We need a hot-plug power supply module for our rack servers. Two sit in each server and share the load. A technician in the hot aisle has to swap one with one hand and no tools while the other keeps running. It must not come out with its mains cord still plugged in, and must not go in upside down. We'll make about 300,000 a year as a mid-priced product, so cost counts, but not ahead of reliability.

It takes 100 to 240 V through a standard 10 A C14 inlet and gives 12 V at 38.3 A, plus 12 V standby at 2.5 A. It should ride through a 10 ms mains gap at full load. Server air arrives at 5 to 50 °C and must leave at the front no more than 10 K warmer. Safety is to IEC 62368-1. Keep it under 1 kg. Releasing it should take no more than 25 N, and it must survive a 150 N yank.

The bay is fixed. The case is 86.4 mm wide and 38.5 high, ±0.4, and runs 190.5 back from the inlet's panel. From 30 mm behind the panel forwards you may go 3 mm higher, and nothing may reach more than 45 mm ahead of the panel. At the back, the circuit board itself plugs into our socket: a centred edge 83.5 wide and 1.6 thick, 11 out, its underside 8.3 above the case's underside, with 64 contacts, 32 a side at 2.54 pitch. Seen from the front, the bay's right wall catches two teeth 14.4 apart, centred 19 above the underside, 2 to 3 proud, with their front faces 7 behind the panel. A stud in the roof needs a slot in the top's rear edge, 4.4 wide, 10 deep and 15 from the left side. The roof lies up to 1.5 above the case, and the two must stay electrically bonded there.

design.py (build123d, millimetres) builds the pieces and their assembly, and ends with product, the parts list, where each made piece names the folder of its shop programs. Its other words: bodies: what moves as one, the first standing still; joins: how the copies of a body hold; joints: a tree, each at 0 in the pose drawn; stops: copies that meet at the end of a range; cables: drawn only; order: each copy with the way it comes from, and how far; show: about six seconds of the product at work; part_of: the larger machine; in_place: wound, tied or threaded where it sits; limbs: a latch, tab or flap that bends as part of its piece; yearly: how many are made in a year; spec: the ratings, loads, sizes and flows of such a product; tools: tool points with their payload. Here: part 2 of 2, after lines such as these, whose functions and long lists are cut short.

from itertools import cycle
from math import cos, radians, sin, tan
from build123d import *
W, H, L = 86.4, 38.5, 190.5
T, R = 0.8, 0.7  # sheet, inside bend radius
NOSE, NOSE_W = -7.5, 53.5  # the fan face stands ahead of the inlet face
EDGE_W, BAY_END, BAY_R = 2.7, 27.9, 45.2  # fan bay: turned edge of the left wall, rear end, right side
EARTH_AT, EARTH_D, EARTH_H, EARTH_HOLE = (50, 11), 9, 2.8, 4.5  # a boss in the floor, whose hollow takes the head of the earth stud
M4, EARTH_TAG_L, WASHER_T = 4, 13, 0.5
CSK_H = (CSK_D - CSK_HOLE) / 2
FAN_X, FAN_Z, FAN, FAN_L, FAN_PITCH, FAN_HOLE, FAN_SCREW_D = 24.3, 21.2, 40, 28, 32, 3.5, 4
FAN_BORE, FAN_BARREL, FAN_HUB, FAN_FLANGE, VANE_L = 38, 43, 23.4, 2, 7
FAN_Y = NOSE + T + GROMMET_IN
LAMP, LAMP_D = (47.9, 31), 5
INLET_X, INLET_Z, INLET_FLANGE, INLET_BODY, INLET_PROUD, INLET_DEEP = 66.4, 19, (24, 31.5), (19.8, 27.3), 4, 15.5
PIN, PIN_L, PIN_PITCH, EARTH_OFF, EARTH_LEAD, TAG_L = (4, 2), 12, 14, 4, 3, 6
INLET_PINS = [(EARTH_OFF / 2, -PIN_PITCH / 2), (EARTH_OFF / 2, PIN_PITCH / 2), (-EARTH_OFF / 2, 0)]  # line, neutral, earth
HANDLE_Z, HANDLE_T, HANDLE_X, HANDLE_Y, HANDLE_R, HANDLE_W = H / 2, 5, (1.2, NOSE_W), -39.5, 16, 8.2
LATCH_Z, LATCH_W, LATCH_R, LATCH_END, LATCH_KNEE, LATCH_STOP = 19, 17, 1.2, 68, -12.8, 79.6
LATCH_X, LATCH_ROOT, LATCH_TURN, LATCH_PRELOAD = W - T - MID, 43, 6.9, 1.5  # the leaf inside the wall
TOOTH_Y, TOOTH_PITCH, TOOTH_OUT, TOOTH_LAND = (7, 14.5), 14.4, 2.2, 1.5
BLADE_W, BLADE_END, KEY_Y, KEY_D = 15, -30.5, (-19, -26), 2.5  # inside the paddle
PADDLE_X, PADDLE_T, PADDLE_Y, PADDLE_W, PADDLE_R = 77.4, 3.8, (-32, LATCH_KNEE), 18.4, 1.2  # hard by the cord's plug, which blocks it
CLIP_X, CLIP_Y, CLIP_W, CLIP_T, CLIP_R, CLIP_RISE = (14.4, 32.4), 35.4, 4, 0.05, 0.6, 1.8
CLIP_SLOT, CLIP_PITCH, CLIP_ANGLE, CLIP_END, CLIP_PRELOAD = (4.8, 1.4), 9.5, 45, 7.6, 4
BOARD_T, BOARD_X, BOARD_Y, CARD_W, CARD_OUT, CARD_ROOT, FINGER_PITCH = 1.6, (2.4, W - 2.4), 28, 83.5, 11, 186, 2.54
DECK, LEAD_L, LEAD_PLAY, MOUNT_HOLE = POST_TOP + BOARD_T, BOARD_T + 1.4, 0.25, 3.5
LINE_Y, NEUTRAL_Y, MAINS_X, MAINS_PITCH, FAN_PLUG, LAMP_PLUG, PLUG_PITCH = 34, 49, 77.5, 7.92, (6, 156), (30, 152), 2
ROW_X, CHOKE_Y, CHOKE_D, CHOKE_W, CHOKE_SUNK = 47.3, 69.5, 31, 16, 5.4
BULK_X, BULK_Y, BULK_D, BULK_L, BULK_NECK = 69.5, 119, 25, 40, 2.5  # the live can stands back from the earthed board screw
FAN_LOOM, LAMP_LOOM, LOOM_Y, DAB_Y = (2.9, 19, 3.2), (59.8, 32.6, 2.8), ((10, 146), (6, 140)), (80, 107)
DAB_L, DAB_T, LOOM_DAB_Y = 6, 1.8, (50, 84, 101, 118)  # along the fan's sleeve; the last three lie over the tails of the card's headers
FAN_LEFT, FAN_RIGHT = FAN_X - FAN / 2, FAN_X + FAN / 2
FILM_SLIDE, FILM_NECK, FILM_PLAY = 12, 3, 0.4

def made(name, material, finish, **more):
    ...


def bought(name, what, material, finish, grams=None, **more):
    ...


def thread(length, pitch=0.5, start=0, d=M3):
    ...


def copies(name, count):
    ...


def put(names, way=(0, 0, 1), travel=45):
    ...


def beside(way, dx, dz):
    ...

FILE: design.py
def lead(colour, d, *points):
    return {"d": d, "finish": f"{colour} plastic", "through": [["case", at, way] for at, way in points]}


STEEL, FAN_UNIT, INLET_UNIT = "galvanised steel DX51D", "fan 40 x 28 12 V 7 W 22 CFM 400 Pa, four wires", "IEC 60320 C14 inlet 10 A 250 V, sandwich mount"
RTV = "neutral-curing (alkoxy) RTV silicone adhesive V0, electronics grade"

TO_LEFT, TO_RIGHT, AHEAD, BACK, ABOVE, BELOW = (-1, 0, 0), (1, 0, 0), (0, -1, 0), (0, 1, 0), (0, 0, 1), (0, 0, -1)
LARGE_PARTS = [*copies("Filter choke", 2), "Boost choke-1", "Resonant choke-1", "Bulk capacitor-1", "Main transformer-1", "Standby transformer-1"]
SWITCHES, HEADERS = ["Boost MOSFET-1", *copies("Power MOSFET", 2), "Boost diode-1"], ["Signal header-1", "Gate header-1"]
PINS, DEVICE_SCREWS, CASE_SCREWS = copies("Sink pin", 4), copies("Device screw", 5), copies("Case screw", 7)
LOOM_DABS, PADS = copies("Loom dab", len(LOOM_DAB_Y)), copies("Fan pad", 2)
TAGS = [(INLET_X + x, INLET_DEEP + TAG_L, INLET_Z + z) for x, z in INLET_PINS]
LANE_X = (T + FAN_LEFT) / 2  # midway between the left wall and the fan
FAN_WAY = [((x, y, FAN_LOOM[1]), BACK) for x, span in ((LANE_X, (LOOM_Y[0][0], FAN_Y + FAN_L)), (FAN_LOOM[0], (BAY_END, LOOM_Y[0][1]))) for y in span]
LAMP_WAY = [((LAMP[0], LOOM_Y[1][0], LAMP[1]), BACK), ((FAN_RIGHT + LAMP_LOOM[2] / 2, FAN_Y + FAN_L - FAN_FLANGE, LAMP[1]), BACK),
            *[((LAMP_LOOM[0], y, LAMP_LOOM[1]), BACK) for y in (NEUTRAL_Y - 6, DAB_Y[1] + 3)],
            ((ROW_X, BULK_Y + 2.5, LAMP_LOOM[1]), (-1, 0.5, 0)), ((LAMP_PLUG[0], LOOM_Y[1][1], LAMP_LOOM[1] - 2), (0, 2, -1)), ((*LAMP_PLUG, DECK + 3), BELOW)]
HOOK_CLIPS = {"put": copies("Earthing clip", 2), "turn": {"at": [0, CLIP_Y + CLIP_PITCH / 2, H - T], "axis": TO_LEFT, "angle": CLIP_ANGLE}, "path": [[0, -3, 3], [0, 0, 6]]}

product = {
    "name": "460 W hot-plug server power supply",
    "yearly": 300000,
    "part_of": "rack server",
    "pieces": {
        **made("Base", STEEL, "zinc steel", set=True),
        **made("Cover", STEEL, "zinc steel"),
        **made("Latch", "steel C45", "nickel"),
        **made("Paddle", "PC-ABS V0", "#a8457a plastic"),
        **made("Handle", "PA6-GF30 V0", "black plastic"),
        **made("Earthing clip", "phosphor bronze", "bronze", flexible=True),
        **made("Main board", "FR4", "green plastic"),
        **made("Control card", "FR4", "green plastic"),
        **made("Bridge heat sink", "aluminium 6063-T6", "aluminium"),
        **made("Switch heat sink", "aluminium 6063-T6", "aluminium"),
        **made("Floor insulator", "PC V0", "black plastic"),
        **made("Lid insulator", "PC V0", "black plastic"),
        **made("Air dam", "rubber CR", "black rubber"),
        **made("Fan baffle", "foam", "black rubber"),
        **made("Fan pad", "foam", "black rubber"),
        **made("Rating label", "PET", "#a5dcfa plastic"),
        **made("Side label", "PET", "white plastic"),
        **made("Hub label", "PET", "#5aa0d8 plastic"),
        **made("Warning label", "PET", "#c8cc30 plastic"),
        **bought("Fan frame", FAN_UNIT, "PBT-GF30 V0", "black plastic", 30),
        **bought("Fan rotor", FAN_UNIT, "PBT-GF30 V0", "black plastic", 15),
        **bought("Fan grommet", "anti-vibration grommet, bore 4, for a hole of 5.2", "rubber EPDM", "black rubber"),
        **bought("Fan screw", "thread-forming screw 4 x 12, small pan head, cross recess", "steel", "nickel", threads=thread(12, -1.4, d=FAN_SCREW_D)),
        **bought("Inlet", INLET_UNIT, "PA6-GF30 V0", "black plastic"),
        **bought("Inlet pin", INLET_UNIT, "brass C260", "nickel"),
        **bought("Inlet earth pin", INLET_UNIT, "brass C260", "nickel"),
        **bought("Status lamp", "snap-in panel LED 5 mm, green, 20 mA", "PC", "#1d7a3c clear", 1),
        **bought("Case screw", "countersunk screw M3 x 4 for sheet, thin head 5.4 x 0.55, cross recess, thread lock", "steel", "zinc steel", threads=thread(4, start=CSK_H)),
        **bought("Lug screw", "thread-forming countersunk screw 3 x 8, thin head 5.4 x 0.55, cross recess", "steel", "zinc steel", threads=thread(8, -1.3, CSK_H)),
        "Handle screw": {"bought": "ISO7045 M3x6, thread lock"},
        "Earth screw": {"bought": "ISO7380 M4x8, thread lock", "finish": "zinc steel"},
        "Earth nut": {"bought": "ISO4032 M4"},
        "Earth washer": {"bought": "DIN137 M4"},
        "Board screw": {"bought": "ISO7045 M3x6, thread lock"},
        "Board washer": {"bought": "DIN137 M3"},
        "Device screw": {"bought": "ISO7045 M3x8, thread lock"},
        **bought("Earth tag", "toothed ring terminal M4, for 1 mm2", "brass C260", "tin"),
        **bought("Signal header", "right-angle pin header 1 x 10, 2.54", "PBT-GF30 V0", "black plastic", 1),
        **bought("Gate header", "right-angle pin header 1 x 2, 2.54", "PBT-GF30 V0", "black plastic", 0.3),
        **bought("Filter choke", "common-mode choke 2 x 3 mH 7 A, 1 W loss", "ferrite", "copper", 20),
        **bought("Boost choke", "powder-core ring choke 600 uH 6 A, 90 turns on a 27 mm ring, 4 W loss", "ferrite", "copper", 50),
        **bought("Resonant choke", "gapped ferrite choke PQ20/16, 38 uH 4 A at 122 kHz, 26 turns of litz, 1.2 W loss", "ferrite", "#d9b530 plastic", 20),
        **bought("Bulk capacitor", "electrolytic capacitor 270 uF 450 V 105 C, 25 x 40, at most 42 long, wire leads 12.5 apart", "aluminium", "#20202a plastic", 33),
        **bought("Silicone dab", RTV, "silicone", "white rubber"),
        **bought("Loom dab", RTV, "silicone", "white rubber"),
        **bought("Main transformer", "ferrite transformer 16:1:1, 170 uH, foil secondary, reinforced insulation, 5 W loss", "ferrite", "#d9b530 plastic", 85),
        **bought("Standby transformer", "flyback transformer PQ20/16, 57:6:9, 1.2 mH, leakage 10 uH, 12 V 2.5 A and 19 V auxiliary, reinforced insulation, 1 W loss", "ferrite", "#d9b530 plastic", 20),
        **bought("Sink pin", "knurled solder pin 1.5 x 8, tinned", "brass C260", "tin"),
        **bought("Bridge rectifier", "bridge rectifier GBU8K 800 V 8 A, 8 W loss", "epoxy", "black plastic", 4),
        **bought("Boost MOSFET", "MOSFET 600 V 60 mOhm, insulated TO-220, 5 W loss at most", "epoxy", "black plastic", 2),
        **bought("Power MOSFET", "MOSFET 600 V 125 mOhm, insulated TO-220, 5 W loss at most", "epoxy", "black plastic", 2),
        **bought("Boost diode", "silicon carbide diode C3D06060F 600 V 6 A, 2 W loss", "epoxy", "black plastic", 2),
    },
    "bodies": {"case": ["Base-1"], "rotor": ["Fan rotor-1"]},

    "joins": [
        ["Base-1", "Latch-1", "stake"], ["Paddle-1", "Latch-1", "overmould"], ["Status lamp-1", "Base-1", "snap"],
        *[[clip, "Cover-1", "snap"] for clip in copies("Earthing clip", 2)],
        *[[part, "Main board-1", "solder"] for part in (*LARGE_PARTS, *SWITCHES, *HEADERS, *PINS, "Bridge rectifier-1")],
        *[[part, "Main board-1", "glue"] for part in ("Bulk capacitor-1", "Boost choke-1")],
        *[[part, "Control card-1", "solder"] for part in HEADERS],
        *[[pin, sink, "press"] for pin, sink in zip(PINS, ["Bridge heat sink-1"] * 2 + ["Switch heat sink-1"] * 2)],
        ["Floor insulator-1", "Base-1", "glue"], ["Lid insulator-1", "Cover-1", "glue"], ["Air dam-1", "Floor insulator-1", "glue"],
        ["Fan baffle-1", "Inlet-1", "glue"], *[[pad, "Base-1", "glue"] for pad in PADS],
        *[[dab, "Bulk capacitor-1", "glue"] for dab in copies("Silicone dab", 2)],
        *[[dab, "Floor insulator-1", "glue"] for dab in LOOM_DABS], *[[dab, "Control card-1", "glue"] for dab in LOOM_DABS[1:]],
        ["Rating label-1", "Cover-1", "glue"], ["Side label-1", "Base-1", "glue"], ["Warning label-1", "Base-1", "glue"], ["Hub label-1", "Fan frame-1", "glue"],
    ],
    "joints": [{"name": "fan", "type": "hinge", "on": "case", "moves": "rotor", "at": [FAN_X, FAN_Y, FAN_Z], "axis": BACK}],
    "limbs": [{"name": "latch", "of": "Latch-1", "box": [[PADDLE_X - 2, BLADE_END - 1, -LATCH_W], [W + 3, LATCH_ROOT, LATCH_W]],
               "at": [LATCH_X, LATCH_ROOT, 0], "axis": BELOW, "range": [0, LATCH_TURN], "with": ["Paddle-1"]}],
    "stops": [{"joint": "latch", "at": LATCH_TURN, "between": ["latch", "Base-1"]}],
    "cables": [
        lead("brown", 2.2, (TAGS[0], BACK), ((MAINS_X - 1, LINE_Y - 6, 19), (1, 1, 1)), ((MAINS_X, LINE_Y + 2, 28), BACK), ((MAINS_X, NEUTRAL_Y - MAINS_PITCH, DECK), BELOW)),
        lead("blue", 2.2, (TAGS[1], BACK), ((MAINS_X, LINE_Y, 32), BACK), ((MAINS_X, NEUTRAL_Y - 6, 31), BACK), ((MAINS_X, NEUTRAL_Y, DECK), BELOW)),
        lead("#7fb82a", 2.2, (TAGS[2], BACK), ((60, 28, 22), TO_LEFT), ((EARTH_AT[0], BOARD_Y - 2.5, 15), BELOW), ((EARTH_AT[0], EARTH_AT[1] + EARTH_TAG_L - 1, EARTH_H + 2 * T), AHEAD)),
        *[lead(colour, 1, ((FAN_X - 10 + 0.4 * k, FAN_Y + 0.6, FAN_Z - 4 - k), TO_LEFT), ((FAN_X - 16 + 0.6 * k, FAN_Y + 0.6, FAN_Z - 8.5 - 0.7 * k), TO_LEFT),
               ((LANE_X, 0, 13 - k), BACK), *beside(FAN_WAY, k % 2 - 0.5, 0.5 - k // 2),
               ((FAN_PLUG[0], FAN_PLUG[1] + (k - 1.5) * PLUG_PITCH, DECK), BELOW)) for k, colour in enumerate(("red", "black", "white", "blue"))],
        *[lead(colour, 1, ((LAMP[0] + 2 * k - 1, NOSE + 9, LAMP[1]), BACK), *beside(LAMP_WAY, k - 0.5, 0),
               ((LAMP_PLUG[0] + (k - 0.5) * PLUG_PITCH, LAMP_PLUG[1], DECK), BELOW)) for k, colour in enumerate(("red", "black"))],
        lead("black", FAN_LOOM[2], *FAN_WAY), lead("black", LAMP_LOOM[2], *LAMP_WAY),
    ],
    "order": [
        {"put": ["Base-1"]},
        {"put": ["Floor insulator-1"], "path": [[0, FILM_SLIDE, 0], [0, 0, 45]]},
        {"put": ["Latch-1", "Paddle-1"], "path": [[-3.5, 0, 0], [0, 0, 35]]},
        put(["Air dam-1"]),
        {"group": "bridge", "steps": [{"put": ["Bridge heat sink-1"]}, put(PINS[:2], BELOW, 10), put(["Bridge rectifier-1"], TO_LEFT, 10), put(DEVICE_SCREWS[:1], TO_LEFT, 12)]},
        {"group": "switches", "steps": [{"put": ["Switch heat sink-1"]}, put(PINS[2:], BELOW, 10), put(SWITCHES, TO_LEFT, 10), put(DEVICE_SCREWS[1:], TO_LEFT, 12)]},
        {"group": "card", "steps": [{"put": ["Control card-1"]}, put(HEADERS, TO_RIGHT, 10)]},
        {"group": "board", "steps": [{"put": ["Main board-1"]}, put(["@bridge"]), put(["@switches"]), put(["@card"]), put(LARGE_PARTS)]},
        put(["@board"]), put(copies("Board washer", 4)), put(copies("Board screw", 4)),
        # inlet, lamp and fan come with their leads, sleeves and plugs on
        put(copies("Fan grommet", 4), AHEAD, 10), put(["Status lamp-1"], BACK, 14),
        {"group": "inlet", "steps": [{"put": ["Inlet-1", *copies("Inlet pin", 2), "Inlet earth pin-1"]}, put(["Fan baffle-1"], BACK, 10)]},
        put(["Earth screw-1"], BELOW, 15), put(["Earth tag-1"]), put(["@inlet"]), put(["Earth washer-1"]), put(["Earth nut-1"]),
        {"put": PADS, "path": [[5, 0, 0], [0, 0, 45]]},
        put(["Fan frame-1", "Fan rotor-1"]), put(copies("Fan screw", 4), AHEAD, 15), put(["Hub label-1"], AHEAD, 10),
        put(["Warning label-1"], AHEAD, 10), put(["Handle-1"], AHEAD, 20), put(["Handle screw-1"], AHEAD, 40), put(["Lug screw-1"], TO_LEFT, 12),
        {"put": [*copies("Silicone dab", 2), *LOOM_DABS], "in_place": "poured"},
        {"group": "lid", "steps": [{"put": ["Cover-1"]}, HOOK_CLIPS, put(["Lid insulator-1"], BELOW, 30)]},
        put(["@lid"]), put(CASE_SCREWS[1:2], ABOVE, 8), put([CASE_SCREWS[0], *CASE_SCREWS[2:5]], TO_RIGHT, 8), put(CASE_SCREWS[5:], TO_LEFT, 8),
        put(["Rating label-1"], ABOVE, 5), put(["Side label-1"], TO_RIGHT, 5),
    ],
    "show": [{"move": {"latch": LATCH_TURN}, "seconds": 1}, {"move": {"latch": 0}, "seconds": 0.6},
             {"light": True, "seconds": 0.6}, {"move": {"fan": 2880}, "seconds": 4, "steady": True}],
    "spec": {
        "size": [W + TOOTH_OUT, L + CARD_OUT - HANDLE_Y, FAN_Z + FAN / 2], "grams": 820, "watts": 460, "ambient": 50, "celsius": [5, 50],
        "volts": 230,  # 100 to 240
        "mates": [["Inlet-1", "C14"], ["Base-1", "fan 40 seat"]],  # also the common-slot bay and its 64-way socket
        "swap": {"pull": AHEAD, "grip": "Handle-1", "release": "latch", "tools": False},  # once the mains cord is out
        "air": {"in": BACK, "watts": 63, "inlet": 50, "rise": 10},  # the loss at 100 V; at 230 V it is 45 W
        "loads": [{"on": "Handle-1", "newtons": 150, "way": AHEAD}, {"joint": "latch", "newtons": 60}],
    },
}
